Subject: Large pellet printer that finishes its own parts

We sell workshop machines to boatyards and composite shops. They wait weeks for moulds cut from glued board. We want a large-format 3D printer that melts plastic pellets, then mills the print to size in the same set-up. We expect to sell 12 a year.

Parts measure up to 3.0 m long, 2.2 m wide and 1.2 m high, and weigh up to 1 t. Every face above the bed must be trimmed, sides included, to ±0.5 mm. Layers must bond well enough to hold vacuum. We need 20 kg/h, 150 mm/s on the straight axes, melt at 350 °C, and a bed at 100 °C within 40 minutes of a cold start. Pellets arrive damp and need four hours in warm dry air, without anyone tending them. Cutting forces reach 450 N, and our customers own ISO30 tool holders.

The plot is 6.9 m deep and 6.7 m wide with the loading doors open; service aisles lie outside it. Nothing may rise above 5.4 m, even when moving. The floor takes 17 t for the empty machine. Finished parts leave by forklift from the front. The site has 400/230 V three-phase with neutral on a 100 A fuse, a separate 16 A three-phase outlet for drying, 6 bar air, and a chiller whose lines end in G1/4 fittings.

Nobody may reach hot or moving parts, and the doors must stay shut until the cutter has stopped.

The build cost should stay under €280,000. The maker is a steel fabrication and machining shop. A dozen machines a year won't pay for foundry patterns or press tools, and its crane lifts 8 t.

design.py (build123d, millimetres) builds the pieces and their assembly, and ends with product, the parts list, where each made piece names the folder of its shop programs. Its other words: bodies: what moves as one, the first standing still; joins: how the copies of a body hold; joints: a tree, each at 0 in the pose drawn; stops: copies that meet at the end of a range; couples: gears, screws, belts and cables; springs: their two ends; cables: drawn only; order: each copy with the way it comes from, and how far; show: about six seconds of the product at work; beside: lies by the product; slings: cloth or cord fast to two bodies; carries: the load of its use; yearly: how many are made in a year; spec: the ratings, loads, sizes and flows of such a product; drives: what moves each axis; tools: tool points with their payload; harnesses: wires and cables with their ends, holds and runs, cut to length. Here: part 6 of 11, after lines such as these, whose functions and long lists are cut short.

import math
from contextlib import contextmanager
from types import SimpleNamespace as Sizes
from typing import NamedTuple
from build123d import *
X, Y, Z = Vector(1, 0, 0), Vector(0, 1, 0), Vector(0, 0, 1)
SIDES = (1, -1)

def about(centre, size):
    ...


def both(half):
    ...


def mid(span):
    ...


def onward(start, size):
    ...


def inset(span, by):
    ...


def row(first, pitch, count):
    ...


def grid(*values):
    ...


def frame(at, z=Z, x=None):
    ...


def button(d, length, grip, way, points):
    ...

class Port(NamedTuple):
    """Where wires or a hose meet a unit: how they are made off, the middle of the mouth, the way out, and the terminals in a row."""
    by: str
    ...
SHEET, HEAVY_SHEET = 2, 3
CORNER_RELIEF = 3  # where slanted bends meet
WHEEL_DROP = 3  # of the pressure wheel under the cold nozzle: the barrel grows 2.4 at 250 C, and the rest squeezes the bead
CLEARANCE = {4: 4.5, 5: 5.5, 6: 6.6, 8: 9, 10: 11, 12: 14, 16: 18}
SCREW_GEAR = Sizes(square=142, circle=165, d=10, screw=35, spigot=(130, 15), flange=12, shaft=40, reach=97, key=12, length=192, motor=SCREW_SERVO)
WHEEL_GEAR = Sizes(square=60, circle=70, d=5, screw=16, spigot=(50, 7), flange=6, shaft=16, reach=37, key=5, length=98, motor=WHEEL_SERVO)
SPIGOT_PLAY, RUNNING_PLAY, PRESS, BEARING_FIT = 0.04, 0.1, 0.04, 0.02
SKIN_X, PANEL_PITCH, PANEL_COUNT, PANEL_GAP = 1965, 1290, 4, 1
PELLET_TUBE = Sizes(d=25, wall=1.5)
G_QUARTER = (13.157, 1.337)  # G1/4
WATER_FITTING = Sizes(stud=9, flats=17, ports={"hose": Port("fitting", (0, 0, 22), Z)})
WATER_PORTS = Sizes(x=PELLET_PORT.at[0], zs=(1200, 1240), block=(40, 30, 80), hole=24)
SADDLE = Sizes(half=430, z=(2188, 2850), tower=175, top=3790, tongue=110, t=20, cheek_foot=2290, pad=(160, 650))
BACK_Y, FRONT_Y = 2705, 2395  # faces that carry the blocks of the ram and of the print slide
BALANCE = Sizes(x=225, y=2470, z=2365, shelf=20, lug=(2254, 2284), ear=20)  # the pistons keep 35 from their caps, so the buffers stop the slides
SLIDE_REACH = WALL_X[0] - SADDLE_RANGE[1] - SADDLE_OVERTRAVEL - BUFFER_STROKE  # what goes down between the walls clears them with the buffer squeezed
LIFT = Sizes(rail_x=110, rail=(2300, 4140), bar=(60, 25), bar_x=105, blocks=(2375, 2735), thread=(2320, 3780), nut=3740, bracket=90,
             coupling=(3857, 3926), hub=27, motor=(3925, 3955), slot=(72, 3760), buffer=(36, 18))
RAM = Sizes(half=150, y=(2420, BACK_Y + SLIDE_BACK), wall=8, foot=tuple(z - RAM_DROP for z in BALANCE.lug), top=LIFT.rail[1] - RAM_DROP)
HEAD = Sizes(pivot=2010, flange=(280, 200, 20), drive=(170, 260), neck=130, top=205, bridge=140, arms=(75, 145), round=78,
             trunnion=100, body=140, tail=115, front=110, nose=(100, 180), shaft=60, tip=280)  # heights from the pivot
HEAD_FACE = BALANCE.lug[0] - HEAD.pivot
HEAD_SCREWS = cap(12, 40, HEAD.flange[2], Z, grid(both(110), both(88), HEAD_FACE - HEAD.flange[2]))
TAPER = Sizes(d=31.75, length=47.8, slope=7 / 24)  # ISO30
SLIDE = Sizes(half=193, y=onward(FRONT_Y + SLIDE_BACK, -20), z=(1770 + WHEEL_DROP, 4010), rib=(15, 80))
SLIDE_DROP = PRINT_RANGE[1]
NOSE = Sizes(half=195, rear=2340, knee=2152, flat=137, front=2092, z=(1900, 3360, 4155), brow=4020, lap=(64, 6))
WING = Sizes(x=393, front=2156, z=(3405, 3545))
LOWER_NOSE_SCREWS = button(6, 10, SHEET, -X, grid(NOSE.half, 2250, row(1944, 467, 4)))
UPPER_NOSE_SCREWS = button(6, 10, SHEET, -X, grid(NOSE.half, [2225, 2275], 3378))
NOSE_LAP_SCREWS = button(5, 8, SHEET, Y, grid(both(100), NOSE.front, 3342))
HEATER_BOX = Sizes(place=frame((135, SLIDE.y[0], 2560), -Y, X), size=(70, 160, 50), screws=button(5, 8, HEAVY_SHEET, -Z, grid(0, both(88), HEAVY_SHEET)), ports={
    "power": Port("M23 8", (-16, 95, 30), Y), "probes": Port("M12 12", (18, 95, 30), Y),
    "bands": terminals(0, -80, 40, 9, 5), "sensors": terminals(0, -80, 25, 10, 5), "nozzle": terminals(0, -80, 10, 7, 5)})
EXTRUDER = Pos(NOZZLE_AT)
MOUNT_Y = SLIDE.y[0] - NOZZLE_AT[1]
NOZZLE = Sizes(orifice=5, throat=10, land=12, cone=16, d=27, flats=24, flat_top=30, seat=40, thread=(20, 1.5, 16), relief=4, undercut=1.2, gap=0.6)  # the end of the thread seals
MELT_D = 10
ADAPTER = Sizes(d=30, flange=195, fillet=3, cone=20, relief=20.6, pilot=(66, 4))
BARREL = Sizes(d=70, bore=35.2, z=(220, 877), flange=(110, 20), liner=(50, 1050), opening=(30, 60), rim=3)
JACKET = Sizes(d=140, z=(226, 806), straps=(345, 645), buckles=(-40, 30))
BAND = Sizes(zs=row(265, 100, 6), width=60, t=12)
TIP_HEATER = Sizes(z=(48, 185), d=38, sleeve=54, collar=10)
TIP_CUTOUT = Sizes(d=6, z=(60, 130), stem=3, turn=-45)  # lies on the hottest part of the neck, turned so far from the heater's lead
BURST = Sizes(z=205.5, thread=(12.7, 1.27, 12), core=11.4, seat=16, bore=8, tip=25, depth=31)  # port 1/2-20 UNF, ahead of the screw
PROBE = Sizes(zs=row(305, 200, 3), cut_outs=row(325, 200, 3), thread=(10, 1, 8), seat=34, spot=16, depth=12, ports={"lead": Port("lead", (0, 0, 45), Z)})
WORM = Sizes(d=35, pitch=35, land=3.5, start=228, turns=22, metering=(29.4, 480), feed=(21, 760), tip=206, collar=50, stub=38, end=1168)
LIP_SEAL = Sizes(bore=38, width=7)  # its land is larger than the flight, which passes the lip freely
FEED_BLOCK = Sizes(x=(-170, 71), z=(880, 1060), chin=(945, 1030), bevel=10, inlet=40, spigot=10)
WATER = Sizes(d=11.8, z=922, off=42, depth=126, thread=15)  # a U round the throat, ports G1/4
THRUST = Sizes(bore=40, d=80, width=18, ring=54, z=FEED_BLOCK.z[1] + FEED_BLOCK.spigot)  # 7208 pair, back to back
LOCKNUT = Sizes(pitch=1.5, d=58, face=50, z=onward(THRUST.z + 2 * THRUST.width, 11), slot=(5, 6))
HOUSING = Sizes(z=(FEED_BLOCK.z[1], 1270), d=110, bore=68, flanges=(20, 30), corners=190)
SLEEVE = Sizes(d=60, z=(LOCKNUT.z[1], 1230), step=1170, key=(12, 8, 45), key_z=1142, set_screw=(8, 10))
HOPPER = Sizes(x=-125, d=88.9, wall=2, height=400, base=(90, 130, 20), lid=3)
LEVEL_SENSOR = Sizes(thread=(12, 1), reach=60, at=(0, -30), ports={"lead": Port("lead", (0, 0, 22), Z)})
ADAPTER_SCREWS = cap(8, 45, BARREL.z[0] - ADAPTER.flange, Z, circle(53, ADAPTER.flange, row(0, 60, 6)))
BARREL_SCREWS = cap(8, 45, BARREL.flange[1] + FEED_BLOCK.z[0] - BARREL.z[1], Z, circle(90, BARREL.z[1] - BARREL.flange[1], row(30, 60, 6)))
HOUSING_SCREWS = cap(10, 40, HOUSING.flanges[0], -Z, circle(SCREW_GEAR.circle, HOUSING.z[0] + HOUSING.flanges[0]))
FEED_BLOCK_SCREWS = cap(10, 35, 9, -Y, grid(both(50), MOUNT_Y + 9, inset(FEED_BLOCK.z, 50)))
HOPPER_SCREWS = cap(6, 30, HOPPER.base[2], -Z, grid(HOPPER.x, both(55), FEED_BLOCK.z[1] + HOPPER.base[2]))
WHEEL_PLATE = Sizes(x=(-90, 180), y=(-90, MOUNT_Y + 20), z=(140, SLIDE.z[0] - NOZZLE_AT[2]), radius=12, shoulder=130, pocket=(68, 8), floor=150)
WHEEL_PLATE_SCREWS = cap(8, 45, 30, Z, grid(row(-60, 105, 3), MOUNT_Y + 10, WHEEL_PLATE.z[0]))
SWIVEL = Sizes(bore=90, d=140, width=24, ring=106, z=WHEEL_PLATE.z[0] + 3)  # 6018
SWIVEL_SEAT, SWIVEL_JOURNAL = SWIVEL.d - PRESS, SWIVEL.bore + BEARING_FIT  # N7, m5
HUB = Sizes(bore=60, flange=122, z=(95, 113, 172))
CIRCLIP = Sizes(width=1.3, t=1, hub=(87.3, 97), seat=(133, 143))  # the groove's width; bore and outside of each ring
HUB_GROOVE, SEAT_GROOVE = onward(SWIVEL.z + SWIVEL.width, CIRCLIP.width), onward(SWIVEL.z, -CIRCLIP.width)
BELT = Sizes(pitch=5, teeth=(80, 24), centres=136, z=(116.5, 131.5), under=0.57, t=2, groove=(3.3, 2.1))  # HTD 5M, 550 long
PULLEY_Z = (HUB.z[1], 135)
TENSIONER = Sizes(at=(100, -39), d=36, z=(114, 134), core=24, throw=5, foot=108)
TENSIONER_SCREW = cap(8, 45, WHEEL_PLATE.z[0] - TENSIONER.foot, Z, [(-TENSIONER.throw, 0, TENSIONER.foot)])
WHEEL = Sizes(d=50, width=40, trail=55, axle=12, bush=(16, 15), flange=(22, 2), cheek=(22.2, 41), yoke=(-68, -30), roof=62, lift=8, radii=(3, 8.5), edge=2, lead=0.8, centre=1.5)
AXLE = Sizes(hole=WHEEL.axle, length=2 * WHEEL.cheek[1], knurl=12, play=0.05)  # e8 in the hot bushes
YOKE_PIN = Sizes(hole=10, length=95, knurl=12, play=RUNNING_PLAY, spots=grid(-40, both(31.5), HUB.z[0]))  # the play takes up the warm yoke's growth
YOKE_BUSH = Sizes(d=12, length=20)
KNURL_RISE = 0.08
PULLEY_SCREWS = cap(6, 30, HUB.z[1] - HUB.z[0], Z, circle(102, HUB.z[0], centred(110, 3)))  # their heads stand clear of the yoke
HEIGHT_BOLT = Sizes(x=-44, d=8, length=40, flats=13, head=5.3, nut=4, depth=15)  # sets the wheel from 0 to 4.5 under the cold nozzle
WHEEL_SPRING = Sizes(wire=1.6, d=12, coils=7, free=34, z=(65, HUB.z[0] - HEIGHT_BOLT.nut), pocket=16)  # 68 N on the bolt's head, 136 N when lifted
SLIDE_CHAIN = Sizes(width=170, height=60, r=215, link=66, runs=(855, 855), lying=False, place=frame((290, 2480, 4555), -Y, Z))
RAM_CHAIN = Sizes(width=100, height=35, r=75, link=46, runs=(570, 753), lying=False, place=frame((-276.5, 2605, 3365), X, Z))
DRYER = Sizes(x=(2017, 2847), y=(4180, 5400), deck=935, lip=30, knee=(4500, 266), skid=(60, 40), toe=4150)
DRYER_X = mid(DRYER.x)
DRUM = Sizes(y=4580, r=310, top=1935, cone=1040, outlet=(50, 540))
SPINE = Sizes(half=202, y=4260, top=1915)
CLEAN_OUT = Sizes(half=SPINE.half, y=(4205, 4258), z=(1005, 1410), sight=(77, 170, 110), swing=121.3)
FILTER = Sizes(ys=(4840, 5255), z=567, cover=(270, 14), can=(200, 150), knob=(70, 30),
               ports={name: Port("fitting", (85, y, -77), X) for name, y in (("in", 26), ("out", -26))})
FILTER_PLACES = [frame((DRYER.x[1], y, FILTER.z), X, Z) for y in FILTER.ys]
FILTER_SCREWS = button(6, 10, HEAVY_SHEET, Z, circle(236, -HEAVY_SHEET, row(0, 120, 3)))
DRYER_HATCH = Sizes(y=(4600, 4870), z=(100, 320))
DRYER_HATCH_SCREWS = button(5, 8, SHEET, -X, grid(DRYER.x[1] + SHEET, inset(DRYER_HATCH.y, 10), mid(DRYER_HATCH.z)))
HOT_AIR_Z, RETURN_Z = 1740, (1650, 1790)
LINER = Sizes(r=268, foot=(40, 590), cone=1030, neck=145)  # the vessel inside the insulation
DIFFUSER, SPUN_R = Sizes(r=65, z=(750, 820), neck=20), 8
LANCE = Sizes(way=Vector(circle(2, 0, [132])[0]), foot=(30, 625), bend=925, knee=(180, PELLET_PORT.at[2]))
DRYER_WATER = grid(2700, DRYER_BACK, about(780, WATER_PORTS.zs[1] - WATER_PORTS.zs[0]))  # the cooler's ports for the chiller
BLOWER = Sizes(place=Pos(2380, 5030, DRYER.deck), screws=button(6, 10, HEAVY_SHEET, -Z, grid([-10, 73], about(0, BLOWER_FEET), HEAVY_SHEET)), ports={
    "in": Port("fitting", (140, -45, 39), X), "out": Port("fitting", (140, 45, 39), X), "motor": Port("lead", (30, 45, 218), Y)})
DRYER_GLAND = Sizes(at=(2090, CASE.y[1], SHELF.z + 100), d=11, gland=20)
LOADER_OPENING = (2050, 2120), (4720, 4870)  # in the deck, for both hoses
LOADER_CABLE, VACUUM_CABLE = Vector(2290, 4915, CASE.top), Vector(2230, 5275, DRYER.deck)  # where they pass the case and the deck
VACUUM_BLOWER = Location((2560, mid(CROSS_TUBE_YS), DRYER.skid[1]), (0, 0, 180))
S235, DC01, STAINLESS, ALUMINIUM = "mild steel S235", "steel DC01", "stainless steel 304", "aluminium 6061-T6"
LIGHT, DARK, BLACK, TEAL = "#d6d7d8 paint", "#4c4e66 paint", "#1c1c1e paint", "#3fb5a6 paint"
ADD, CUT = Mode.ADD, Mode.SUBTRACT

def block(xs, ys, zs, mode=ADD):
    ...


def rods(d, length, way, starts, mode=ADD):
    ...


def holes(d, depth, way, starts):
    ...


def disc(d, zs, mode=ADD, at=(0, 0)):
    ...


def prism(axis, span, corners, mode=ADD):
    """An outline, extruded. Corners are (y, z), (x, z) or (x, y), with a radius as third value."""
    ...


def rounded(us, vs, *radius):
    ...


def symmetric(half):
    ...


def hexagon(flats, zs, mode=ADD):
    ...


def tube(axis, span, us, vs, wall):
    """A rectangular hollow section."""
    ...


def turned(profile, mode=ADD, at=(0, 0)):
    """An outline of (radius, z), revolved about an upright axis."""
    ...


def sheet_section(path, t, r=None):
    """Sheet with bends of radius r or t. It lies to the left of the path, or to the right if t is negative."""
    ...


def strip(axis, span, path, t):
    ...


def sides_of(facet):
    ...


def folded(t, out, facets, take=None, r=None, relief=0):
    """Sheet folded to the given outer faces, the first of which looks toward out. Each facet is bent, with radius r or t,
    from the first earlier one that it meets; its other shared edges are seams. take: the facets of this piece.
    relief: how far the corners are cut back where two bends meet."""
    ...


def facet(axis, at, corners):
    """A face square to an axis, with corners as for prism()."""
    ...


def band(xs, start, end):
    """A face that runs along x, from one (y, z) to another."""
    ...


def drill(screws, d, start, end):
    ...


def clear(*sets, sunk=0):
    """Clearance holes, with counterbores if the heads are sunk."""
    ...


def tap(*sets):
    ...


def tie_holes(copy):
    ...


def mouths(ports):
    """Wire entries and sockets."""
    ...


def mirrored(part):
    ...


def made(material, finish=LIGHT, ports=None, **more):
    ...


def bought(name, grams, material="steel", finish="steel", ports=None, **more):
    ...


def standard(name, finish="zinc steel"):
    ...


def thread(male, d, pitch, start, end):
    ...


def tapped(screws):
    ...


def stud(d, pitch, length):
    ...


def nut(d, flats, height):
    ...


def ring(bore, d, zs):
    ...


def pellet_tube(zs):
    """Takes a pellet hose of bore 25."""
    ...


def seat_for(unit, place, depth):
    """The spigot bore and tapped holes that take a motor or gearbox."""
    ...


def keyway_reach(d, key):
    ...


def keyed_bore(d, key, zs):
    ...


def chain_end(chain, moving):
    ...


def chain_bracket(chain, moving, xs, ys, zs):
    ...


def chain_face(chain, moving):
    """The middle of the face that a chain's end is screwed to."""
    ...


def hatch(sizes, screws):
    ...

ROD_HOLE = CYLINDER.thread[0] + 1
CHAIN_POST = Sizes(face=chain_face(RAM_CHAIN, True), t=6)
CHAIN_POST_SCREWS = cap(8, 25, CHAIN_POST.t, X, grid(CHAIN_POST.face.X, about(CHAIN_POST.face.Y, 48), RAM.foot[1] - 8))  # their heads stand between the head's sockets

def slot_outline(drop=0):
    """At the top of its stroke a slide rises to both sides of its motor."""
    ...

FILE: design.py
@made(S235)
def make_ram_chain_post():
    """Stands on the ram's foot, outside the saddle's cheek."""
    x, y, z = CHAIN_POST.face
    with BuildPart() as post:
        block(onward(x, CHAIN_POST.t), about(y, RAM_CHAIN.width), (RAM.foot[0], z + 20))
        clear(CHAIN_POST_SCREWS)
        tap(chain_end(RAM_CHAIN, True))
    return post.part


def print_slide_plate(stock=0):
    block(both(SLIDE.half), SLIDE.y, (SLIDE.z[0] - stock, SLIDE.z[1]))
    prism(Y, SLIDE.y, slot_outline(SLIDE_DROP), CUT)
    for z in (2130, 2910, 3310):  # lightening windows, which also take a sling
        prism(Y, SLIDE.y, rounded(both(LIFT.slot[0]), about(z, 340), 40), CUT)


@made(S235)
def make_print_slide_plate():
    with BuildPart() as plate:
        print_slide_plate()
        tie_holes("Print slide plate-1")
        clear(FEED_BLOCK_SCREWS.at(EXTRUDER), sunk=SADDLE.t - FEED_BLOCK_SCREWS.grip)
        tap(WHEEL_PLATE_SCREWS.at(EXTRUDER), HEATER_BOX.screws.at(HEATER_BOX.place))
    return plate.part


SLIDE_RIB_X = onward(SLIDE.half, -SLIDE.rib[0])


@made(S235)
def make_print_slide_rib():
    with BuildPart() as rib:
        block(SLIDE_RIB_X, onward(SLIDE.y[0], -SLIDE.rib[1]), (SLIDE.z[0] + 20, SLIDE.z[1] - 260))
        prism(X, SLIDE_RIB_X, rounded(onward(SLIDE.y[0] + 20, -80), (3420, 3630), 15), CUT)  # the lines pass from the chain
        for screws in (LOWER_NOSE_SCREWS, UPPER_NOSE_SCREWS):
            drill(screws, screws.d, 0, SHEET + SLIDE.rib[0])
    return rib.part


@made(S235)
def make_balance_arm():
    """Reaches back from the print slide, beside the ram, to the rod of its cylinder."""
    inner, ear, tip = RAM.half + 5, about(BALANCE.y, 2 * BALANCE.ear), SLIDE_REACH
    zs = tuple(z - SLIDE_DROP for z in BALANCE.lug)
    with BuildPart() as arm:
        prism(Z, zs, [(inner, SLIDE.y[1]), (SLIDE.half - 3, SLIDE.y[1]), (SLIDE.half - 3, FRONT_Y), (tip, ear[0], 10), (tip, ear[1], 10), (inner, ear[1], 10)])
        disc(ROD_HOLE, zs, CUT, (BALANCE.x, BALANCE.y))
    return arm.part


@made(S235)
def make_slide_chain_bracket():
    at = chain_face(SLIDE_CHAIN, True)
    return chain_bracket(SLIDE_CHAIN, True, (SLIDE.half, at.X + SLIDE_CHAIN.width / 2), onward(at.Y, -10), about(at.Z, 116))


NOSE_PLAN = symmetric([(NOSE.half, NOSE.rear), (NOSE.half, NOSE.knee), (NOSE.flat, NOSE.front)])


@made(DC01, DARK)
def make_lower_slide_cover():
    with BuildPart() as cover:
        strip(Z, (NOSE.z[0], NOSE.z[1] - PANEL_GAP), NOSE_PLAN, -SHEET)
        clear(LOWER_NOSE_SCREWS.both, NOSE_LAP_SCREWS)
    return cover.part


@made(DC01, DARK)
def make_upper_slide_cover():
    _, foot, top = NOSE.z
    with BuildPart() as cover:
        facets = [facet(Y, NOSE.front, rounded(both(NOSE.flat), (foot, NOSE.brow))),
                  symmetric([(NOSE.flat, NOSE.front, NOSE.brow), (NOSE.half, NOSE.knee, top)])]
        for side in SIDES:
            flat, half = side * NOSE.flat, side * NOSE.half
            facets += [[(flat, NOSE.front, foot), (half, NOSE.knee, foot), (half, NOSE.knee, top), (flat, NOSE.front, NOSE.brow)],
                       facet(X, half, [(NOSE.knee, foot), (NOSE.rear, foot), (NOSE.rear, WING.z[0] + 20), (NOSE.knee + 40, WING.z[0] + 20),
                                       (NOSE.knee + 40, top), (NOSE.knee + 4, top), (NOSE.knee, top - 4)])]  # open toward the wing
        folded(SHEET, -Y, facets, relief=CORNER_RELIEF)
        clear(UPPER_NOSE_SCREWS.both)
    return cover.part


@made(S235, DARK)
def make_slide_cover_lap():
    with BuildPart() as lap:
        block(both(NOSE.flat - 12), onward(NOSE.front + SHEET, NOSE.lap[1]), about(NOSE.z[1], NOSE.lap[0]))
        tap(NOSE_LAP_SCREWS)
    return lap.part


@made(DC01, DARK)
def make_right_cover_wing():
    outline = [(NOSE.half, WING.z[0]), (WING.x, WING.z[1]), (WING.x, NOSE.z[2]), (NOSE.half, NOSE.z[2])]
    slope = Vector(outline[1]) - Vector(outline[0])
    floor = [tuple(Vector(outline[0]) + slope.normalized() * SHEET * slope.Y / slope.X)[:2], outline[1]]
    with BuildPart() as wing:
        folded(SHEET, X, [facet(X, WING.x, rounded((WING.front, NOSE.rear), (WING.z[1], NOSE.z[2]))), facet(Y, WING.front, outline),
                          facet(Y, WING.front, floor) + facet(Y, NOSE.rear, floor[::-1])])
    return wing.part


@made(DC01, DARK)
def make_left_cover_wing():
    return mirrored(make_right_cover_wing())


# ======================================================================================== Milling head
# The origin is where the C and A axes cross.

HEAD_NAME = "two-axis fork head with torque motors, brakes and water-cooled spindle motor 400 V 8.5 kW, 24000 r/min, ISO30"
NECK_COLLAR_Z, SHAFT_ROTOR_Z = (HEAD_FACE + 20, HEAD_FACE + 80), (-90, 20)
TAPER_OUTLINE = [(TAPER.d / 2, -HEAD.nose[1]), ((TAPER.d - TAPER.length * TAPER.slope) / 2, TAPER.length - HEAD.nose[1])]


HEAD_PORTS = {name: Port(by, (x, RAM_CHAIN.place.position.Y - mid(RAM.y) + y, HEAD_FACE + 30), Z) for name, by, x, y in (
    ("c", "M23 8", -202, -44), ("spindle", "M40 8", -212, 0), ("a", "M23 8", -202, 44),
    ("hoses", "fitting", -228, -42))}  # one plug for water in and out, tool release and sealing air


@bought(HEAD_NAME, 19000, "aluminium", BLACK, HEAD_PORTS)
def make_head_drive():
    with BuildPart() as drive:
        prism(Z, onward(HEAD_FACE, -HEAD.flange[2]), rounded(about(0, HEAD.flange[0]), about(0, HEAD.flange[1]), 10))
        disc(HEAD.drive[0] - SPIGOT_PLAY, onward(HEAD_FACE, HEAD.drive[1]))
        x, y, z = HEAD_PORTS["spindle"].at  # the box of its sockets, from which the head's own lines run through neck and fork
        prism(Y, about(y, 120), [(-SLIDE_REACH, z - 15), (-SLIDE_REACH, HEAD_FACE - HEAD.flange[2], 8), (-125, HEAD_FACE - HEAD.flange[2]), (-125, HEAD_FACE),
                                 (x + 22, HEAD_FACE), (x + 22, z - 15)])
        for port in HEAD_PORTS.values():
            rods(24 if port.by == "fitting" else int(port.by[1:3]), 15, -Z, [port.at])
        disc(HEAD.neck + RUNNING_PLAY, (HEAD.top, NECK_COLLAR_Z[0]), CUT)
        disc(HEAD.neck + 20 + RUNNING_PLAY, inset(NECK_COLLAR_Z, -RUNNING_PLAY), CUT)
        clear(HEAD_SCREWS)
    return drive.part


@bought(HEAD_NAME, 26000, "aluminium", LIGHT)
def make_head_fork():
    inner, outer = HEAD.arms
    with BuildPart() as fork:
        prism(Y, both(HEAD.round), symmetric([(outer, 0), (outer, HEAD.top, 35)]))
        rods(2 * HEAD.round, 2 * outer, X, [(-outer, 0, 0)])
        block(both(inner), both(HEAD.round), (-HEAD.round, HEAD.bridge), CUT)
        holes(HEAD.trunnion + RUNNING_PLAY, 2 * (inner + 30 + RUNNING_PLAY), X, [(-inner - 30 - RUNNING_PLAY, 0, 0)])
        disc(HEAD.neck, (HEAD.top, NECK_COLLAR_Z[0]))
        disc(HEAD.neck + 20, NECK_COLLAR_Z)
    return fork.part


@bought(HEAD_NAME, 14000, "aluminium", "aluminium")
def make_spindle_motor():
    with BuildPart() as motor:
        prism(Z, (-HEAD.front, HEAD.tail), rounded(about(0, HEAD.body), about(0, HEAD.body), 15))
        disc(HEAD.nose[0], (4 - HEAD.nose[1], -HEAD.front))
        rods(HEAD.trunnion, 2 * (HEAD.arms[0] + 30), X, [(-HEAD.arms[0] - 30, 0, 0)])
        disc(HEAD.shaft + RUNNING_PLAY, (-HEAD.nose[1], SHAFT_ROTOR_Z[0]), CUT)
        disc(HEAD.shaft + 10 + RUNNING_PLAY, inset(SHAFT_ROTOR_Z, -RUNNING_PLAY), CUT)
    return motor.part


@bought(HEAD_NAME, 4800)
def make_spindle_shaft():
    with BuildPart() as shaft:
        disc(HEAD.shaft, (-HEAD.nose[1], SHAFT_ROTOR_Z[0]))
        disc(HEAD.shaft + 10, SHAFT_ROTOR_Z)
        r, z = TAPER_OUTLINE[1]
        turned([(0, -HEAD.nose[1]), *TAPER_OUTLINE, (r, z + 28), (0, z + 28)], CUT)  # ISO30, with room for the pull stud
    return shaft.part


CUTTER = Sizes(d=12, length=75, flutes=32)


@bought("tool holder ISO30 with collet ER32 for 12 and pull stud", 680)
def make_tool_holder():
    gauge, end = -HEAD.nose[1], TAPER_OUTLINE[1][1]
    cone = [(r + BEARING_FIT / 2, z) for r, z in TAPER_OUTLINE]  # as drawn in
    with BuildPart() as holder:
        turned([(0, gauge - 60), (22, gauge - 60), (25, gauge - 57), (25, gauge - 38), (20, gauge - 38), (20, gauge - 18), (25, gauge - 18),
                (25, gauge - 3), (cone[0][0], gauge - 3), *cone, (4.5, end), (4.5, end + 18), (6.5, end + 19), (6.5, end + 24), (0, end + 24)])
        disc(CUTTER.d - PRESS, (gauge - 60, CUTTER.length - HEAD.tip), CUT)
    return holder.part


@bought("carbide router cutter 12 x 75, two flutes", 100, "tungsten carbide")
def make_cutter():
    with BuildPart() as cutter:
        disc(CUTTER.d, onward(-HEAD.tip, CUTTER.length))
        for side in SIDES:
            prism(Z, onward(-HEAD.tip, CUTTER.flutes), [(side * 1.5, -side), (side * 8, side * 0.5), (side * 8, side * 8), (side * -1, side * 8)], CUT)
    return cutter.part


# ======================================================================================== Extruder
# The origin is the nozzle's tip.

NOZZLE_TOP = NOZZLE.seat + NOZZLE.thread[2]
PROBE_SEATS = grid(PROBE.seat, 0, PROBE.zs + PROBE.cut_outs)
FEED_OPENING = rounded(about(0, BARREL.opening[0]), about(FEED_BLOCK.z[1] + HOPPER.x + BARREL.liner[0] / 2, BARREL.opening[1]), 10)
WATER_MOUTHS = (X, grid(-FEED_BLOCK.x[1], both(WATER.off), WATER.z)), (Y, [(WATER.off, -FEED_BLOCK.x[1], WATER.z)])
PELLET_WAY = Vector(1, 0, -1).normalized()  # from under the hopper, down to the screw
PELLET_INLET = Sizes(start=Vector(HOPPER.x, 0, FEED_BLOCK.z[1]) - PELLET_WAY * FEED_BLOCK.inlet, way=PELLET_WAY, depth=203)
LINER_R, BARREL_NECK = (BARREL.liner[0] - SPIGOT_PLAY) / 2, BARREL.z[1] - BARREL.flange[1]
BARREL_OUTSIDE = [(BARREL.d / 2, BARREL.z[0] - BARREL.rim), (BARREL.d / 2, BARREL_NECK - 2), (BARREL.d / 2 + 2, BARREL_NECK), (BARREL.flange[0] / 2, BARREL_NECK),
                  (BARREL.flange[0] / 2, BARREL.z[1]), (LINER_R + 1, BARREL.z[1]), (LINER_R, BARREL.z[1] + 1), (LINER_R, BARREL.liner[1] - 1), (LINER_R - 1, BARREL.liner[1])]
RECESS_R = ADAPTER.pilot[0] / 2  # the recess centres the adapter, which seals on its floor
BARREL_RECESS = [(r, BARREL.z[0] - under) for r, under in ((0, 0), (RECESS_R - 0.5, 0), (RECESS_R, 0.5), (RECESS_R, 2 * BARREL.rim), (0, 2 * BARREL.rim))]

PILOT_R, PILOT_Z = (ADAPTER.pilot[0] - 2 * RUNNING_PLAY) / 2, BARREL.z[0] - ADAPTER.pilot[1]
FEED_SPIGOT = THRUST.d - RUNNING_PLAY
SLEEVE_BORE = THRUST.bore + SPIGOT_PLAY  # F7, to slide on the gearbox's shaft of 40 k6
WORM_JOURNAL = THRUST.bore + BEARING_FIT  # m5
WORM_END = WORM.start + WORM.turns * WORM.pitch + WORM.land
WORM_ROOT = [(0, WORM.tip), *[(d / 2, z) for d, z in ((WORM.metering[0], WORM.start - 3), WORM.metering, WORM.feed, (WORM.feed[0], WORM_END + 1))]]
WORM_STUB, WORM_THREAD = WORM.stub - SPIGOT_PLAY, [z - 1 for z in LOCKNUT.z]
SEAL_Z = onward(FEED_BLOCK.z[1], -LIP_SEAL.width)
WORM_SEATS = {LIP_SEAL.bore: (SEAL_Z[0], SEAL_Z[1] + 1), WORM.collar: (SEAL_Z[1] + 1, THRUST.z), WORM_JOURNAL: (THRUST.z, WORM_THREAD[0]),
              THRUST.bore: WORM_THREAD, WORM_STUB: (WORM_THREAD[1], WORM.end - 1)}
WORM_SHANK = [(WORM.d / 2, WORM_END + 8), (WORM.d / 2, BARREL.liner[1] + 0.5), *[(d / 2, z) for d, zs in WORM_SEATS.items() for z in zs], (WORM_STUB / 2 - 1, WORM.end), (0, WORM.end)]
BURST_PLACE = frame((0, BARREL.d / 2, BURST.z), Y, X)  # it vents against the slide plate
DRILL_POINT = 0.3  # of a drill's diameter
NITRIDING_STEEL = "nitriding steel 41CrAlMo7"


@made("tool steel H13", "steel", threads=[thread(True, *NOZZLE.thread[:2], (0, 0, NOZZLE.seat + NOZZLE.relief - NOZZLE.gap), (0, 0, NOZZLE_TOP))])
def make_nozzle():
    r, shoulder = NOZZLE.thread[0] / 2, NOZZLE.seat - NOZZLE.gap
    core, point = r - NOZZLE.undercut, 0.3 * (MELT_D - NOZZLE.orifice)
    with BuildPart() as nozzle:
        turned([(NOZZLE.orifice / 2, 0), (NOZZLE.land / 2, 0), (NOZZLE.d / 2, NOZZLE.cone), (NOZZLE.d / 2, shoulder), (core, shoulder), (core, shoulder + NOZZLE.relief),
                (r, shoulder + NOZZLE.relief), (r, NOZZLE_TOP - NOZZLE.undercut), (core, NOZZLE_TOP), (MELT_D / 2, NOZZLE_TOP), (MELT_D / 2, NOZZLE.throat + point),
                (NOZZLE.orifice / 2, NOZZLE.throat)])
        for side in SIDES:  # spanner flats
            block(about(0, NOZZLE.d), onward(side * NOZZLE.flats / 2, side * 5), (0, NOZZLE.flat_top), CUT)
    return nozzle.part


@made("tool steel H13", "steel", threads=[thread(False, *NOZZLE.thread[:2], (0, 0, NOZZLE.seat), (0, 0, NOZZLE_TOP - NOZZLE.relief))])
def make_nozzle_adapter():
    r, top = NOZZLE.thread[0] / 2, BARREL.z[0]
    with BuildPart() as adapter:
        turned([(r, NOZZLE.seat), (ADAPTER.d / 2, NOZZLE.seat), (ADAPTER.d / 2, ADAPTER.flange, ADAPTER.fillet), (BARREL.d / 2, ADAPTER.flange), (BARREL.d / 2, PILOT_Z),
                (PILOT_R, PILOT_Z, 0.8), (PILOT_R, top - 0.5), (PILOT_R - 0.5, top), (BARREL.bore / 2, top), (MELT_D / 2, top - ADAPTER.cone), (MELT_D / 2, NOZZLE_TOP),
                (ADAPTER.relief / 2, NOZZLE_TOP), (ADAPTER.relief / 2, NOZZLE_TOP - NOZZLE.relief), (r, NOZZLE_TOP - NOZZLE.relief)])
        clear(ADAPTER_SCREWS)
        holes(BURST.thread[0], BURST.seat, -Y, [BURST_PLACE.position])
        holes(BURST.bore, BURST.depth, -Y, [BURST_PLACE.position])
        with Locations(frame(BURST_PLACE.position - Y * BURST.seat, -Y)):
            Cone(BURST.core / 2, 0, DRILL_POINT * BURST.core, align=(Align.CENTER, Align.CENTER, Align.MIN), mode=CUT)
    return adapter.part


@bought("screw-in rupture disc for extruders, 1/2-20 UNF, bursts at 240 bar, to 400 C", 35, finish="stainless steel", threads=stud(*BURST.thread))
def make_rupture_disc():
    """Keeps the thrust to 23 kN, under the bearings' static rating."""
    (d, _, length), tip, cone = BURST.thread, BURST.bore - 0.2, BURST.core - 1
    with BuildPart() as plug:
        turned([(0, -BURST.tip), (tip / 2, -BURST.tip), *[(across / 2, DRILL_POINT * (across - BURST.core) - BURST.seat) for across in (tip, cone)],
                (cone / 2, -length), (d / 2, -length), (d / 2, 4), (0, 4)])
        hexagon(14, (4, 16))
        disc(5, (0.5 - BURST.tip, 16), CUT)
    return plug.part


@made(NITRIDING_STEEL, "steel")
def make_barrel():
    with BuildPart() as barrel:
        turned([(BARREL.bore / 2, BARREL.z[0] - BARREL.rim), *BARREL_OUTSIDE, (BARREL.bore / 2, BARREL.liner[1])])
        turned(BARREL_RECESS, CUT)
        prism(X, (-BARREL.liner[0], 0), FEED_OPENING, CUT)
        holes(PROBE.spot, 2, X, PROBE_SEATS)
        holes(PROBE.thread[0], PROBE.depth, -X, PROBE_SEATS)
        tap(ADAPTER_SCREWS)
        clear(BARREL_SCREWS)
    return barrel.part


def key_outline():
    width, _, length = SLEEVE.key
    return rounded(about(0, width), about(SLEEVE.key_z, length), width / 2 - 0.01)


KEY_X = onward(WORM.stub / 2 - 5, SLEEVE.key[1])


@made(NITRIDING_STEEL, "steel", threads=[thread(True, THRUST.bore, LOCKNUT.pitch, *grid(0, 0, WORM_THREAD))])
def make_extruder_screw():
    """22 diameters long, compression 2.2. Turning anticlockwise, seen from above, it drags 4.4 cm3 a turn: 25 kg/h at 100 r/min, after the back flow.
    The flight's root fillets are left off"""
    with BuildPart() as flight:
        with BuildLine() as path:
            Helix(WORM.pitch, WORM.pitch, WORM.d / 2)
        with BuildSketch(Plane.XZ):
            Polygon(*rounded((WORM.feed[0] / 2 - 1, WORM.d / 2), (0, WORM.land)), align=None)
        sweep(path=path.line, is_frenet=True)
    with BuildPart() as screw:
        turned([*WORM_ROOT, *WORM_SHANK])
        with Locations(*[Location((0, 0, z), (0, 0, 90)) for z in row(WORM.start, WORM.pitch, WORM.turns)]):
            add(flight.part)
        prism(X, KEY_X, key_outline(), CUT)
    return screw.part


@bought("parallel key 12 x 8 x 45, DIN 6885 A", 32)
def make_screw_key():
    with BuildPart() as key:
        prism(X, KEY_X, key_outline())
    return key.part


@made("steel C45", "blackened steel")
def make_drive_sleeve():
    (low, high), r, lower, upper = SLEEVE.z, SLEEVE.d / 2, WORM.stub / 2, SLEEVE_BORE / 2
    with BuildPart() as sleeve:
        turned([(lower + 1, low), (r - 1, low), (r, low + 1), (r, high - 1), (r - 1, high), (upper + 1, high), (upper, high - 1), (upper, SLEEVE.step), (lower, SLEEVE.step), (lower, low + 1)])
        block((0, keyway_reach(SLEEVE_BORE, SLEEVE.key[0])), about(0, SLEEVE.key[0]), SLEEVE.z, CUT)
        holes(SLEEVE.set_screw[0], r, Y, [(0, 0, SLEEVE.key_z)])
    return sleeve.part


@standard("ISO4026 M8x10", "blackened steel")
def make_set_screw():
    with BuildPart() as screw:
        turned([(0, -10), (3.4, -10), (4, -9.4), (4, 0), (0, 0)])
        hexagon(4, (-3.9, 0), CUT)
    return screw.part


@made(ALUMINIUM, "aluminium")
def make_feed_housing():
    (left, right), top = FEED_BLOCK.x, FEED_BLOCK.z[1]
    with BuildPart() as housing:
        block(both(right), (-right, MOUNT_Y), FEED_BLOCK.z)
        prism(Y, (-right, HOPPER.base[1] / 2), [(-right, FEED_BLOCK.chin[0]), (-right, top), (left, top), (left, FEED_BLOCK.chin[1])])  # the hoses rise behind it
        prism(Z, FEED_BLOCK.z, [(left, -right), (left + FEED_BLOCK.bevel, -right), (left, FEED_BLOCK.bevel - right)], CUT)  # clears the cover
        disc(FEED_SPIGOT, onward(top, FEED_BLOCK.spigot))
        disc(HOUSING.bore, onward(top, FEED_BLOCK.spigot), CUT)
        disc(BARREL.liner[0], FEED_BLOCK.z, CUT)
        holes(FEED_BLOCK.inlet, PELLET_INLET.depth, PELLET_INLET.way, [PELLET_INLET.start])
        for way, starts in WATER_MOUTHS:
            holes(WATER.d, WATER.depth, way, starts)
            holes(G_QUARTER[0], WATER.thread, way, starts)
        tap(BARREL_SCREWS, HOUSING_SCREWS, FEED_BLOCK_SCREWS, HOPPER_SCREWS)
    return housing.part


@bought("socket screw plug G1/4, with EPDM sealing ring", 12, "brass", "brass", threads=stud(*G_QUARTER, WATER_FITTING.stud))
def make_water_plug():
    with BuildPart() as plug:
        disc(G_QUARTER[0], (-WATER_FITTING.stud, 0))
        disc(18, (0, 3))
        hexagon(6, (-2, 3), CUT)
    return plug.part


@made("mica sheet", "#9c9486 plastic")
def make_heat_barrier():
    """Keeps the barrel's heat from the cooled throat."""
    with BuildPart() as barrier:
        add(ring(BARREL.liner[0] + 3, BARREL.flange[0], (BARREL.z[1], FEED_BLOCK.z[0])))
        clear(BARREL_SCREWS)
    return barrier.part


@bought("radial shaft seal, FKM, 38 x 50 x 7", 9, "rubber", "black rubber")
def make_shaft_seal():
    """Its rubber case is 0.2 over the bore; its lip is drawn as it lies on the shaft."""
    return ring(LIP_SEAL.bore, BARREL.liner[0] + 0.2, SEAL_Z)


THRUST_NAME = "angular contact ball bearing 7208, 40 x 80 x 18, matched for light preload"


@bought(THRUST_NAME, 150)
def make_thrust_bearing_inner_ring():
    return ring(THRUST.bore, THRUST.ring, (0, THRUST.width))


@bought(THRUST_NAME, 220)
def make_thrust_bearing_outer_ring():
    return ring(THRUST.ring + RUNNING_PLAY, THRUST.d, (0, THRUST.width))


@bought("slotted shaft locknut M40 x 1.5, 58 x 11, with locking insert", 115, threads=[thread(False, THRUST.bore, LOCKNUT.pitch, *grid(0, 0, LOCKNUT.z))])
def make_bearing_locknut():
    """Clamps the inner rings against the screw's collar, which preloads the pair."""
    low, high = LOCKNUT.z
    with BuildPart() as part:
        turned([(THRUST.bore / 2, low), (LOCKNUT.face / 2, low), (LOCKNUT.d / 2, low + 2), (LOCKNUT.d / 2, high), (THRUST.bore / 2, high)])
        with Locations((0, 0, mid(LOCKNUT.z))), PolarLocations(LOCKNUT.d / 2, 4):
            Box(*LOCKNUT.slot, high - low, mode=CUT)
    return part.part


@made(ALUMINIUM, "aluminium")
def make_bearing_housing():
    (foot, top), side = HOUSING.z, about(0, SCREW_GEAR.square)
    with BuildPart() as housing:
        disc(HOUSING.d, HOUSING.z)
        disc(HOUSING.corners, onward(foot, HOUSING.flanges[0]))
        disc(HOUSING.corners, onward(top, -HOUSING.flanges[1]))
        block(side, side, HOUSING.z, Mode.INTERSECT)
        disc(HOUSING.bore, HOUSING.z, CUT)
        disc(THRUST.d, (foot, LOCKNUT.z[0]), CUT)
        seat_for(SCREW_GEAR, Pos(0, 0, top), SCREW_GEAR.spigot[1] + 1)
        clear(HOUSING_SCREWS)
    return housing.part


def band_heater(bore, t, width):
    r = bore / 2 + t
    with BuildPart() as heater:
        disc(2 * r, about(0, width))
        block(both(8), (0, r + t), about(0, 0.8 * width))  # clamping lugs
        block(both(0.3 * r), (-r - 1.5 * t, 0), about(0, 0.6 * width))  # terminal box
        disc(bore, about(0, width), CUT)
        block(both(1), (0, r + t), about(0, width), CUT)
        rods(0.4 * t, 16, X, [(-8, r + t / 2, 0)])  # its own clamping screw
    return heater.part


@bought("clamp-on ceramic band heater 70 x 60, 230 V 730 W", 596, "ceramic", "stainless steel", {"lead": Port("lead", (0, -BARREL.d / 2 - 2.5 * BAND.t, 0), -Y)})
def make_barrel_heater():
    return band_heater(BARREL.d, BAND.t, BAND.width)


TIP_COLLAR = onward(TIP_HEATER.z[1], -TIP_HEATER.collar)
TIP_LEAD = Port("lead", (0, 1 - TIP_HEATER.sleeve / 2, mid(TIP_COLLAR)), -Y)


@bought("cartridge thermal cut-out 6 x 70 with angled stem, opens at 470 C, 24 V", 18, finish="stainless steel", ports={"lead": TIP_LEAD})
def make_nozzle_cutout():
    """The heater's clamp presses it on the neck. It lies in line with the barrel's cut-outs and the coil of their contactor."""
    at, (_, end, z) = (0, -(ADAPTER.d + TIP_CUTOUT.d) / 2), TIP_LEAD.at
    with BuildPart() as cutout:
        disc(TIP_CUTOUT.d, TIP_CUTOUT.z, at=at)
        block(about(0, TIP_CUTOUT.d), (at[1], 0), TIP_CUTOUT.z)  # its shoe
        block(about(0, TIP_CUTOUT.stem), (at[1], 0), (TIP_CUTOUT.z[1], z))
        block(about(0, TIP_CUTOUT.stem), (end, 0), about(z, TIP_CUTOUT.stem))
        disc(ADAPTER.d, TIP_HEATER.z, CUT)
    return cutout.part


@bought("clamp-on coil heater 30 x 137 in an insulating sleeve, 230 V 400 W with thermocouple and a groove for a cut-out", 420, "ceramic", "stainless steel", {"lead": TIP_LEAD})
def make_nozzle_heater():
    """Heats the whole neck, so that no cold plug stays in it. The steering unit slides off over it."""
    with BuildPart() as heater:
        disc(TIP_HEATER.sleeve, (TIP_HEATER.z[0], TIP_COLLAR[0]))
        disc(TIP_HEATER.d, TIP_COLLAR)
        block(both(5), both(-TIP_LEAD.at[1]), TIP_COLLAR)  # clamping lugs, and the lead's outlet
        disc(ADAPTER.d, TIP_HEATER.z, CUT)
        block(both(1), (0, TIP_HEATER.sleeve), TIP_HEATER.z, CUT)
        add(make_nozzle_cutout(), rotation=(0, 0, TIP_CUTOUT.turn), mode=CUT)
        rods(3, 10, X, [(-5, TIP_HEATER.d / 2 + 3, mid(TIP_COLLAR))])  # its own clamping screw
    return heater.part


def probe(d):
    with BuildPart() as part:
        disc(PROBE.thread[0], (-PROBE.thread[2], 0))
        disc(4, (0.5 - PROBE.depth, 0))
        hexagon(12, (0, 8))
        disc(d, (8, PROBE.ports["lead"].at[2]))
    return part.part


@bought("screw-in thermocouple, type K, M10 x 1", 25, finish="stainless steel", ports=PROBE.ports, threads=stud(*PROBE.thread))
def make_thermocouple():
    return probe(6)


@bought("screw-in thermal cut-out, opens at 470 C, M10 x 1, 24 V", 35, finish="stainless steel", ports=PROBE.ports, threads=stud(*PROBE.thread))
def make_barrel_cutout():
    return probe(10)


@bought("insulating jacket of silica cloth and ceramic fibre, 94 x 140 x 580, 1000 C, clamp-on with two steel straps", 1300, "ceramic fibre board", "#b9b6ad plastic")
def make_barrel_insulation():
    r = JACKET.d / 2
    with BuildPart() as jacket:
        add(ring(BARREL.d + 2 * BAND.t, JACKET.d, JACKET.z))
        block(both(16), (-r, 0), JACKET.z, CUT)  # open along the bands' terminal boxes
        block(both(10), (0, BARREL.d / 2 + 2 * BAND.t + 2), JACKET.z, CUT)
        holes(24, r, X, PROBE_SEATS)
        for z in JACKET.straps:
            add(ring(JACKET.d - 1, JACKET.d + 1, about(z, 16)))
            with Locations(*[Location((0, 0, z), (0, 0, angle)) for angle in JACKET.buckles]):  # they also take the ties of the leads
                block((r - 1, r + 6), both(8), both(8))
                block((r + 1, r + 4), both(8), both(3), CUT)
    return jacket.part


@bought("capacitive level sensor M12 x 1, 80 long, 24 V, with lead and locknut", 45, "brass", "nickel", LEVEL_SENSOR.ports,
        threads=stud(*LEVEL_SENSOR.thread, LEVEL_SENSOR.reach))
def make_level_sensor():
    """The venturi blows pellets for as long as it is uncovered."""
    r, top = LEVEL_SENSOR.thread[0] / 2, LEVEL_SENSOR.ports["lead"].at[2]
    with BuildPart() as sensor:
        turned([(0, -LEVEL_SENSOR.reach), (r, -LEVEL_SENSOR.reach, 1), (r, top - 6), (2.5, top), (0, top)])
        hexagon(17, (0, 4))
    return sensor.part


@bought("aluminium terminal box 70 x 160 x 50 with two sockets and 26 terminals", 520, "aluminium", "aluminium", HEATER_BOX.ports)
def make_extruder_terminal_box():
    wide, high, deep = HEATER_BOX.size
    with BuildPart() as box:
        prism(Z, (0, HEATER_BOX.screws.grip), rounded(both(10), about(0, high + 32), 4))
        prism(Z, (0, deep), rounded(about(0, wide), about(0, high), 4))
        for d, name in ((23, "power"), (12, "probes")):
            rods(d, 15, -Y, [HEATER_BOX.ports[name].at])
        mouths(HEATER_BOX.ports)
        clear(HEATER_BOX.screws)
    return box.part


HOPPER_Z = onward(FEED_BLOCK.z[1] + HOPPER.base[2], HOPPER.height)
HOPPER_AXIS, HOPPER_MOUTH = (HOPPER.x, 0), HOPPER.d - 2 * HOPPER.wall - 2


@made(STAINLESS, "stainless steel")
def make_head_hopper_base():
    foot = FEED_BLOCK.z[1]
    with BuildPart() as base:
        prism(Z, (foot, HOPPER_Z[0]), rounded(about(HOPPER.x, HOPPER.base[0]), about(0, HOPPER.base[1])))
        turned([(0, foot), (FEED_BLOCK.inlet / 2, foot), (HOPPER_MOUTH / 2, HOPPER_Z[0]), (0, HOPPER_Z[0])], CUT, HOPPER_AXIS)
        clear(HOPPER_SCREWS)
    return base.part


@made(STAINLESS, "stainless steel")
def make_head_hopper():
    return ring(HOPPER.d - 2 * HOPPER.wall, HOPPER.d, HOPPER_Z)


@made(STAINLESS, "stainless steel")
def make_head_hopper_lid():
    zs = onward(HOPPER_Z[1], HOPPER.lid)
    with BuildPart() as lid:
        add(ring(PELLET_TUBE.d - 2 * PELLET_TUBE.wall, HOPPER.d, zs))
        disc(LEVEL_SENSOR.thread[0], zs, CUT, LEVEL_SENSOR.at)
        with BuildSketch(Plane.XY.offset(zs[0])):  # the conveying air leaves here
            with PolarLocations(30, 15, -50, 300):
                SlotOverall(20, 2.2)
        extrude(amount=HOPPER.lid, mode=CUT)
    return lid.part


HOPPER_INLET_Z = onward(HOPPER_Z[1] + HOPPER.lid, 50)


@made(STAINLESS, "stainless steel", {"in": Port("fitting", (0, 0, HOPPER_INLET_Z[1]), Z)})
def make_head_hopper_inlet():
    return pellet_tube(HOPPER_INLET_Z)


# ======================================================================================== Pressure wheel

STEERING_DRIVE = Pos(BELT.centres, 0, WHEEL_PLATE.floor)
PULLEY_RS = [teeth * BELT.pitch / (2 * math.pi) - BELT.under for teeth in BELT.teeth]
WHEEL_PLACE = frame((-WHEEL.trail, 0, WHEEL.d / 2 - WHEEL_DROP), Y)
YOKE_FOOT, YOKE_TOP = WHEEL_PLACE.position.Z - 14, HUB.z[0] - WHEEL.lift


@made(S235, "blackened steel")
def make_wheel_plate():
    (foot, top), (pocket, corner) = WHEEL_PLATE.z, WHEEL_PLATE.pocket
    with BuildPart() as plate:
        prism(Z, WHEEL_PLATE.z, rounded(WHEEL_PLATE.x, WHEEL_PLATE.y, WHEEL_PLATE.radius))
        disc(SWIVEL_SEAT, (foot, SWIVEL.z + SWIVEL.width), CUT)
        disc(CIRCLIP.seat[1], SEAT_GROOVE, CUT)
        disc(WHEEL_PLATE.shoulder, WHEEL_PLATE.z, CUT)
        prism(Z, (WHEEL_PLATE.floor, top), rounded(about(BELT.centres, pocket), about(0, pocket), corner), CUT)
        seat_for(WHEEL_GEAR, STEERING_DRIVE, WHEEL_PLATE.floor - foot)
        clear(WHEEL_PLATE_SCREWS)
        tap(TENSIONER_SCREW.at(Pos(TENSIONER.at)))
    return plate.part


@standard("BEARING 6018", "steel")
def make_swivel_bearing_inner_ring():
    return ring(SWIVEL.bore, SWIVEL.ring, (0, SWIVEL.width))


@standard("BEARING 6018", "steel")
def make_swivel_bearing_outer_ring():
    return ring(SWIVEL.ring + RUNNING_PLAY, SWIVEL.d, (0, SWIVEL.width))


@made("steel C45", "blackened steel")
def make_wheel_hub():
    (foot, shoulder, top), r = HUB.z, SWIVEL_JOURNAL / 2
    with BuildPart() as hub:
        turned([(HUB.bore / 2, foot), (HUB.flange / 2, foot), (HUB.flange / 2, shoulder), (r, shoulder), (r, top - 1), (r - 1, top), (HUB.bore / 2, top)])
        turned(rounded((CIRCLIP.hub[0] / 2, r), HUB_GROOVE), CUT)
        holes(YOKE_PIN.hole, YOKE_PIN.knurl + 1, Z, YOKE_PIN.spots)
        holes(HEIGHT_BOLT.d, HEIGHT_BOLT.depth, Z, [(HEIGHT_BOLT.x, 0, foot)])
        clear(PULLEY_SCREWS)
    return hub.part


def circlip(bore, d, zs, gap):
    with BuildPart() as clip:
        add(ring(bore, d, zs))
        block(about(0, gap), (0, d), zs, CUT)
    return clip.part


@bought("light retaining ring of flat spring wire 5 x 1, for shaft 90", 11, "spring steel", "blackened steel", flexible=True)
def make_hub_circlip():
    """Carries only the hub's weight; the wheel's pressure goes through the pulley."""
    return circlip(*CIRCLIP.hub, onward(HUB_GROOVE[0], CIRCLIP.t), 6)


@bought("light retaining ring of flat spring wire 5 x 1, for bore 140", 16, "spring steel", "blackened steel", flexible=True)
def make_seat_circlip():
    """Keeps the bearing from dropping out of the warm plate."""
    return circlip(*CIRCLIP.seat, onward(SEAT_GROOVE[1], -CIRCLIP.t), 16)


def pulley(k, zs):
    r, (wide, deep) = PULLEY_RS[k], BELT.groove
    disc(2 * r, zs)
    with BuildSketch(Plane.XY.offset(zs[0])) as grooves, PolarLocations(r, BELT.teeth[k]):
        SlotOverall(2 * deep, wide)
    extrude(grooves.sketch, zs[1] - zs[0], mode=CUT)


@bought("toothed pulley HTD 5M, 80 teeth, for belt 15, bored 90", 420, "aluminium", "aluminium", threads=tapped(PULLEY_SCREWS))
def make_large_pulley():
    with BuildPart() as part:
        pulley(0, inset(PULLEY_Z, 2))
        for flange in zip(PULLEY_Z, inset(PULLEY_Z, 2)):
            disc(2 * PULLEY_RS[0] + 8, sorted(flange))
        disc(SWIVEL.ring - 2, (PULLEY_Z[1], SWIVEL.z))
        disc(SWIVEL_JOURNAL + SPIGOT_PLAY, HUB.z[1:], CUT)
        tap(PULLEY_SCREWS)
    return part.part


@bought("toothed pulley HTD 5M, 24 teeth, for belt 15, without flanges, keyed bore 16", 45, "aluminium", "aluminium")
def make_small_pulley():
    """The slack belt slides on from below; the large pulley's flanges guide it."""
    with BuildPart() as part:
        pulley(1, PULLEY_Z)
        keyed_bore(WHEEL_GEAR.shaft - PRESS, WHEEL_GEAR.key, PULLEY_Z)
    return part.part


TENSIONER_NAME = "eccentric belt tension roller 36 x 20 on ball bearings, stroke 10"


@bought(TENSIONER_NAME, 105)
def make_tension_eccentric():
    """Turned by its hexagon until the belt is taut, then clamped by its screw."""
    (low, high), top = inset(TENSIONER.z, -RUNNING_PLAY), WHEEL_PLATE.z[0]
    with BuildPart() as eccentric:
        hexagon(TENSIONER.core + 3, (TENSIONER.foot, low))
        disc(TENSIONER.core, (low, high))
        disc(TENSIONER.core + 4, (high, top))
        clear(TENSIONER_SCREW)
    return eccentric.part


@bought(TENSIONER_NAME, 70)
def make_tension_roller():
    return ring(TENSIONER.core + RUNNING_PLAY, TENSIONER.d, TENSIONER.z)


@bought("toothed belt HTD 5M, 550 long, 15 wide", 25, "rubber", "black rubber")
def make_steering_belt():
    """Its teeth are left off"""
    centres, radii = [Vector(), Vector(TENSIONER.at), X * BELT.centres], [PULLEY_RS[0], -TENSIONER.d / 2 - BELT.t, PULLEY_RS[1]]  # the roller runs on its back
    spans = list(zip(sides_of(centres), sides_of(radii)))
    normals = [(b - a).normalized().rotate(Axis.Z, -math.degrees(math.acos((r - s) / (b - a).length))) for (a, b), (r, s) in spans]
    with BuildPart() as belt:
        with BuildSketch(Plane.XY.offset(BELT.z[0])):
            for extra, mode in ((BELT.t, ADD), (0, CUT)):
                with BuildLine():
                    runs = [Line(a + normal * (r + extra), b + normal * (s + extra)) for ((a, b), (r, s)), normal in zip(spans, normals)]
                    for run, following in sides_of(runs):
                        TangentArc(run @ 1, following @ 0, tangent=run % 1)
                make_face(mode=mode)
        extrude(amount=BELT.z[1] - BELT.z[0])
    return belt.part


@made(ALUMINIUM, "aluminium")
def make_wheel_yoke():
    """Slides on two pins, which reach down past the axle so that a push on the wheel does not cock it.
    The spring holds it down on the height bolt's head, and lets it ride over a cold lump."""
    (left, right), (inner, outer), (toe, corner), axle = WHEEL.yoke, WHEEL.cheek, WHEEL.radii, WHEEL_PLACE.position
    with BuildPart() as yoke:
        prism(Y, both(outer), [(left, YOKE_FOOT, toe), (right, YOKE_FOOT, toe), (right, YOKE_TOP), (left, YOKE_TOP)])
        prism(X, WHEEL.yoke, symmetric([(inner, YOKE_FOOT), (inner, WHEEL.roof, corner)]), CUT)
        holes(WHEEL.axle, 2 * outer, Y, [axle - Y * outer])
        holes(YOKE_BUSH.d, YOKE_PIN.length, -Z, YOKE_PIN.spots)
        disc(CLEARANCE[HEIGHT_BOLT.d], (WHEEL.roof, YOKE_TOP), CUT, (HEIGHT_BOLT.x, 0))
        disc(WHEEL_SPRING.pocket, (WHEEL_SPRING.z[0], YOKE_TOP), CUT, (HEIGHT_BOLT.x, 0))
    return yoke.part


@made("spring steel", "steel")
def make_wheel_spring():
    return ring(WHEEL_SPRING.d - 2 * WHEEL_SPRING.wire, WHEEL_SPRING.d, (0, WHEEL_SPRING.z[1] - WHEEL_SPRING.z[0]))


@standard(f"ISO4017 M{HEIGHT_BOLT.d}x{HEIGHT_BOLT.length}")
def make_height_bolt():
    with BuildPart() as bolt:
        add(nut(HEIGHT_BOLT.d, HEIGHT_BOLT.flats, HEIGHT_BOLT.head))
        disc(HEIGHT_BOLT.d, (-HEIGHT_BOLT.length, HEIGHT_BOLT.head))
        chamfer(bolt.edges().sort_by(Axis.Z).first, 0.6)
    return bolt.part


@standard(f"ISO4035 M{HEIGHT_BOLT.d}")
def make_height_locknut():
    return nut(HEIGHT_BOLT.d, HEIGHT_BOLT.flats, HEIGHT_BOLT.nut)


@made(STAINLESS, "stainless steel")
def make_pressure_wheel():
    with BuildPart() as wheel:
        low, high = about(0, WHEEL.width)
        turned([(WHEEL.bush[0] / 2, low), (WHEEL.d / 2, low, WHEEL.edge), (WHEEL.d / 2, high, WHEEL.edge), (WHEEL.bush[0] / 2, high)])
    return wheel.part


@bought("flanged graphite bronze bush 12 x 16 x 15, flange 22 x 2", 14, "bronze", "bronze")
def make_wheel_bush():
    (d, length), (flange_d, t) = WHEEL.bush, WHEEL.flange
    with BuildPart() as bush:
        disc(flange_d, (0, t))
        disc(d + PRESS, (t - length, 0))
        disc(WHEEL.axle, onward(t, -length), CUT)
    return bush.part


def knurled_pin(sizes):
    """A straight knurl at one end holds it in its warm seat."""
    ends = about(0, sizes.length)
    with BuildPart() as pin:
        disc(sizes.hole - sizes.play, ends)
        disc(sizes.hole + KNURL_RISE, onward(ends[0], sizes.knurl))
        rims = pin.edges().filter_by(GeomType.CIRCLE).sort_by(Axis.Z)
        chamfer([rims.first, rims.last], WHEEL.lead)
        for end in ends:
            turned([(0, end - WHEEL.centre), (WHEEL.centre, end), (0, end + WHEEL.centre)], CUT)
    return pin.part


@made("steel C45", "steel")
def make_wheel_axle():
    return knurled_pin(AXLE)


@bought("wrapped dry bush 10 x 12 x 20, bronze lined with PTFE, to 280 C", 6, "bronze", "bronze")
def make_yoke_bush():
    return ring(YOKE_PIN.hole, YOKE_BUSH.d + PRESS, (-YOKE_BUSH.length, 0))


@made("steel C45", "steel")
def make_yoke_pin():
    return knurled_pin(YOKE_PIN)


# ======================================================================================== Dryer

DRUM_AXIS = (DRYER_X, DRUM.y)
DRYER_UNDER = DRYER.deck - HEAVY_SHEET


@made(S235)
def make_dryer_skid():
    with BuildPart() as skid:
        tube(Y, (DRYER.toe, DRYER.y[1]), about(0, DRYER.skid[0]), (0, DRYER.skid[1]), HEAVY_SHEET)
    return skid.part


@made(S235)
def make_dryer_cross_tube():
    with BuildPart() as part:
        tube(X, inset(DRYER.x, DRYER.skid[0]), onward(DRYER.y[1], -DRYER.skid[0]), (0, DRYER.skid[1]), HEAVY_SHEET)
        tap(BLOWER.screws.at(VACUUM_BLOWER))
    return part.part


def stand_side(x, side):
    (front, rear), foot = DRYER.y, DRYER.skid[1]
    brow, knee, heel = (front, DRYER.deck - DRYER.lip), DRYER.knee, (DRYER.knee[0], foot)
    xs = onward(x, -side * DRYER.lip)
    relief = tuple(Vector(knee) + (Vector(brow) - Vector(knee)).normalized() * 10)[:2]
    folded(HEAVY_SHEET, X * side, [facet(X, x, [(front, DRYER_UNDER), brow, knee, heel, (rear, foot), (rear, DRYER_UNDER)]),
                                   band(xs, brow, relief), band(xs, (knee[0], knee[1] - 10), heel), band(xs, heel, (rear, foot))])


@made(DC01)
def make_right_stand_side():
    with BuildPart() as side:
        stand_side(DRYER.x[1], 1)
        holes(FILTER.can[0] + 2, HEAVY_SHEET, -X, grid(DRYER.x[1], FILTER.ys, FILTER.z))
        prism(X, onward(DRYER.x[1], -HEAVY_SHEET), rounded(inset(DRYER_HATCH.y, 22), inset(DRYER_HATCH.z, 22), 10), CUT)
        clear(FILTER_SCREWS.at(*FILTER_PLACES))
        tap(DRYER_HATCH_SCREWS)
    return side.part


@made(DC01)
def make_left_stand_side():
    with BuildPart() as side:
        stand_side(DRYER.x[0], -1)
    return side.part


@made(DC01)
def make_dryer_deck():
    front, rear = inset(DRYER.y, -2 * HEAVY_SHEET)
    with BuildPart() as deck:
        strip(X, DRYER.x, [(front, DRYER.deck - DRYER.lip), (front, DRYER.deck), (rear, DRYER.deck), (rear, DRYER.skid[1])], -HEAVY_SHEET)
        disc(2 * (DRUM.r - 5), (DRYER_UNDER, DRYER.deck), CUT, DRUM_AXIS)
        right = DRYER.x[1] - 30  # ways for the filters' hoses, and for cooling air
        prism(Z, (DRYER_UNDER, DRYER.deck), [(2720, 4775, 20), (right, 4775, 20), (right, 5010, 20), (2590, 5010, 20), (2590, 4905, 20)], CUT)
        disc(90, (DRYER_UNDER, DRYER.deck), CUT, (right - 47, FILTER.ys[1] + 20))
        holes(WATER_PORTS.hole, HEAVY_SHEET, -Y, DRYER_WATER)
        prism(Z, (DRYER_UNDER, DRYER.deck), rounded(*LOADER_OPENING, 20), CUT)
        holes(DRYER_GLAND.gland + 0.2, HEAVY_SHEET, -Z, [VACUUM_CABLE])
        tap(BLOWER.screws.at(BLOWER.place))
    return deck.part


@made(DC01)
def make_dryer_hatch():
    return hatch(DRYER_HATCH, DRYER_HATCH_SCREWS)


CLEAN_OUT_OPENING = inset(CLEAN_OUT.z, 55)
CLEAN_OUT_SCREW = button(8, 12, SHEET, Z, [(DRYER_X + CLEAN_OUT.half - 50, SPINE.y - 30, CLEAN_OUT.z[0])])
RETURN_DROP = (FILTER_PLACES[0] * Pos(FILTER.ports["in"].at)).position
RETURN_WAY = Vector(RETURN_DROP.X - DRYER_X, RETURN_DROP.Y - DRUM.y).normalized()
DRUM_PIPES = ((Y, HOT_AIR_Z), (RETURN_WAY, RETURN_Z[1]), (LANCE.way, LANCE.knee[1]))
NECK_Z, NECK_BORE = inset(CLEAN_OUT_OPENING, -SHEET), LINER.neck - SHEET
# The neck passes through the drum's window, and butts on the liner round a window of its own bore. Each is two ways from the axis, and a span of z.
DRUM_WINDOW, LINER_WINDOW = (([Vector(x, -math.sqrt(r ** 2 - half ** 2)) for x in both(half)], zs)
                             for r, half, zs in ((DRUM.r - SHEET, LINER.neck, NECK_Z), (LINER.r, NECK_BORE, CLEAN_OUT_OPENING)))


def off_axis(way, r, z):
    return Vector(*DRUM_AXIS, z) + way * r

def spun(path, t, at=(0, 0)):
    """Sheet spun to a path of (radius, z); it lies to the left of the path."""
    turned(sheet_section(path, t, SPUN_R), at=at)
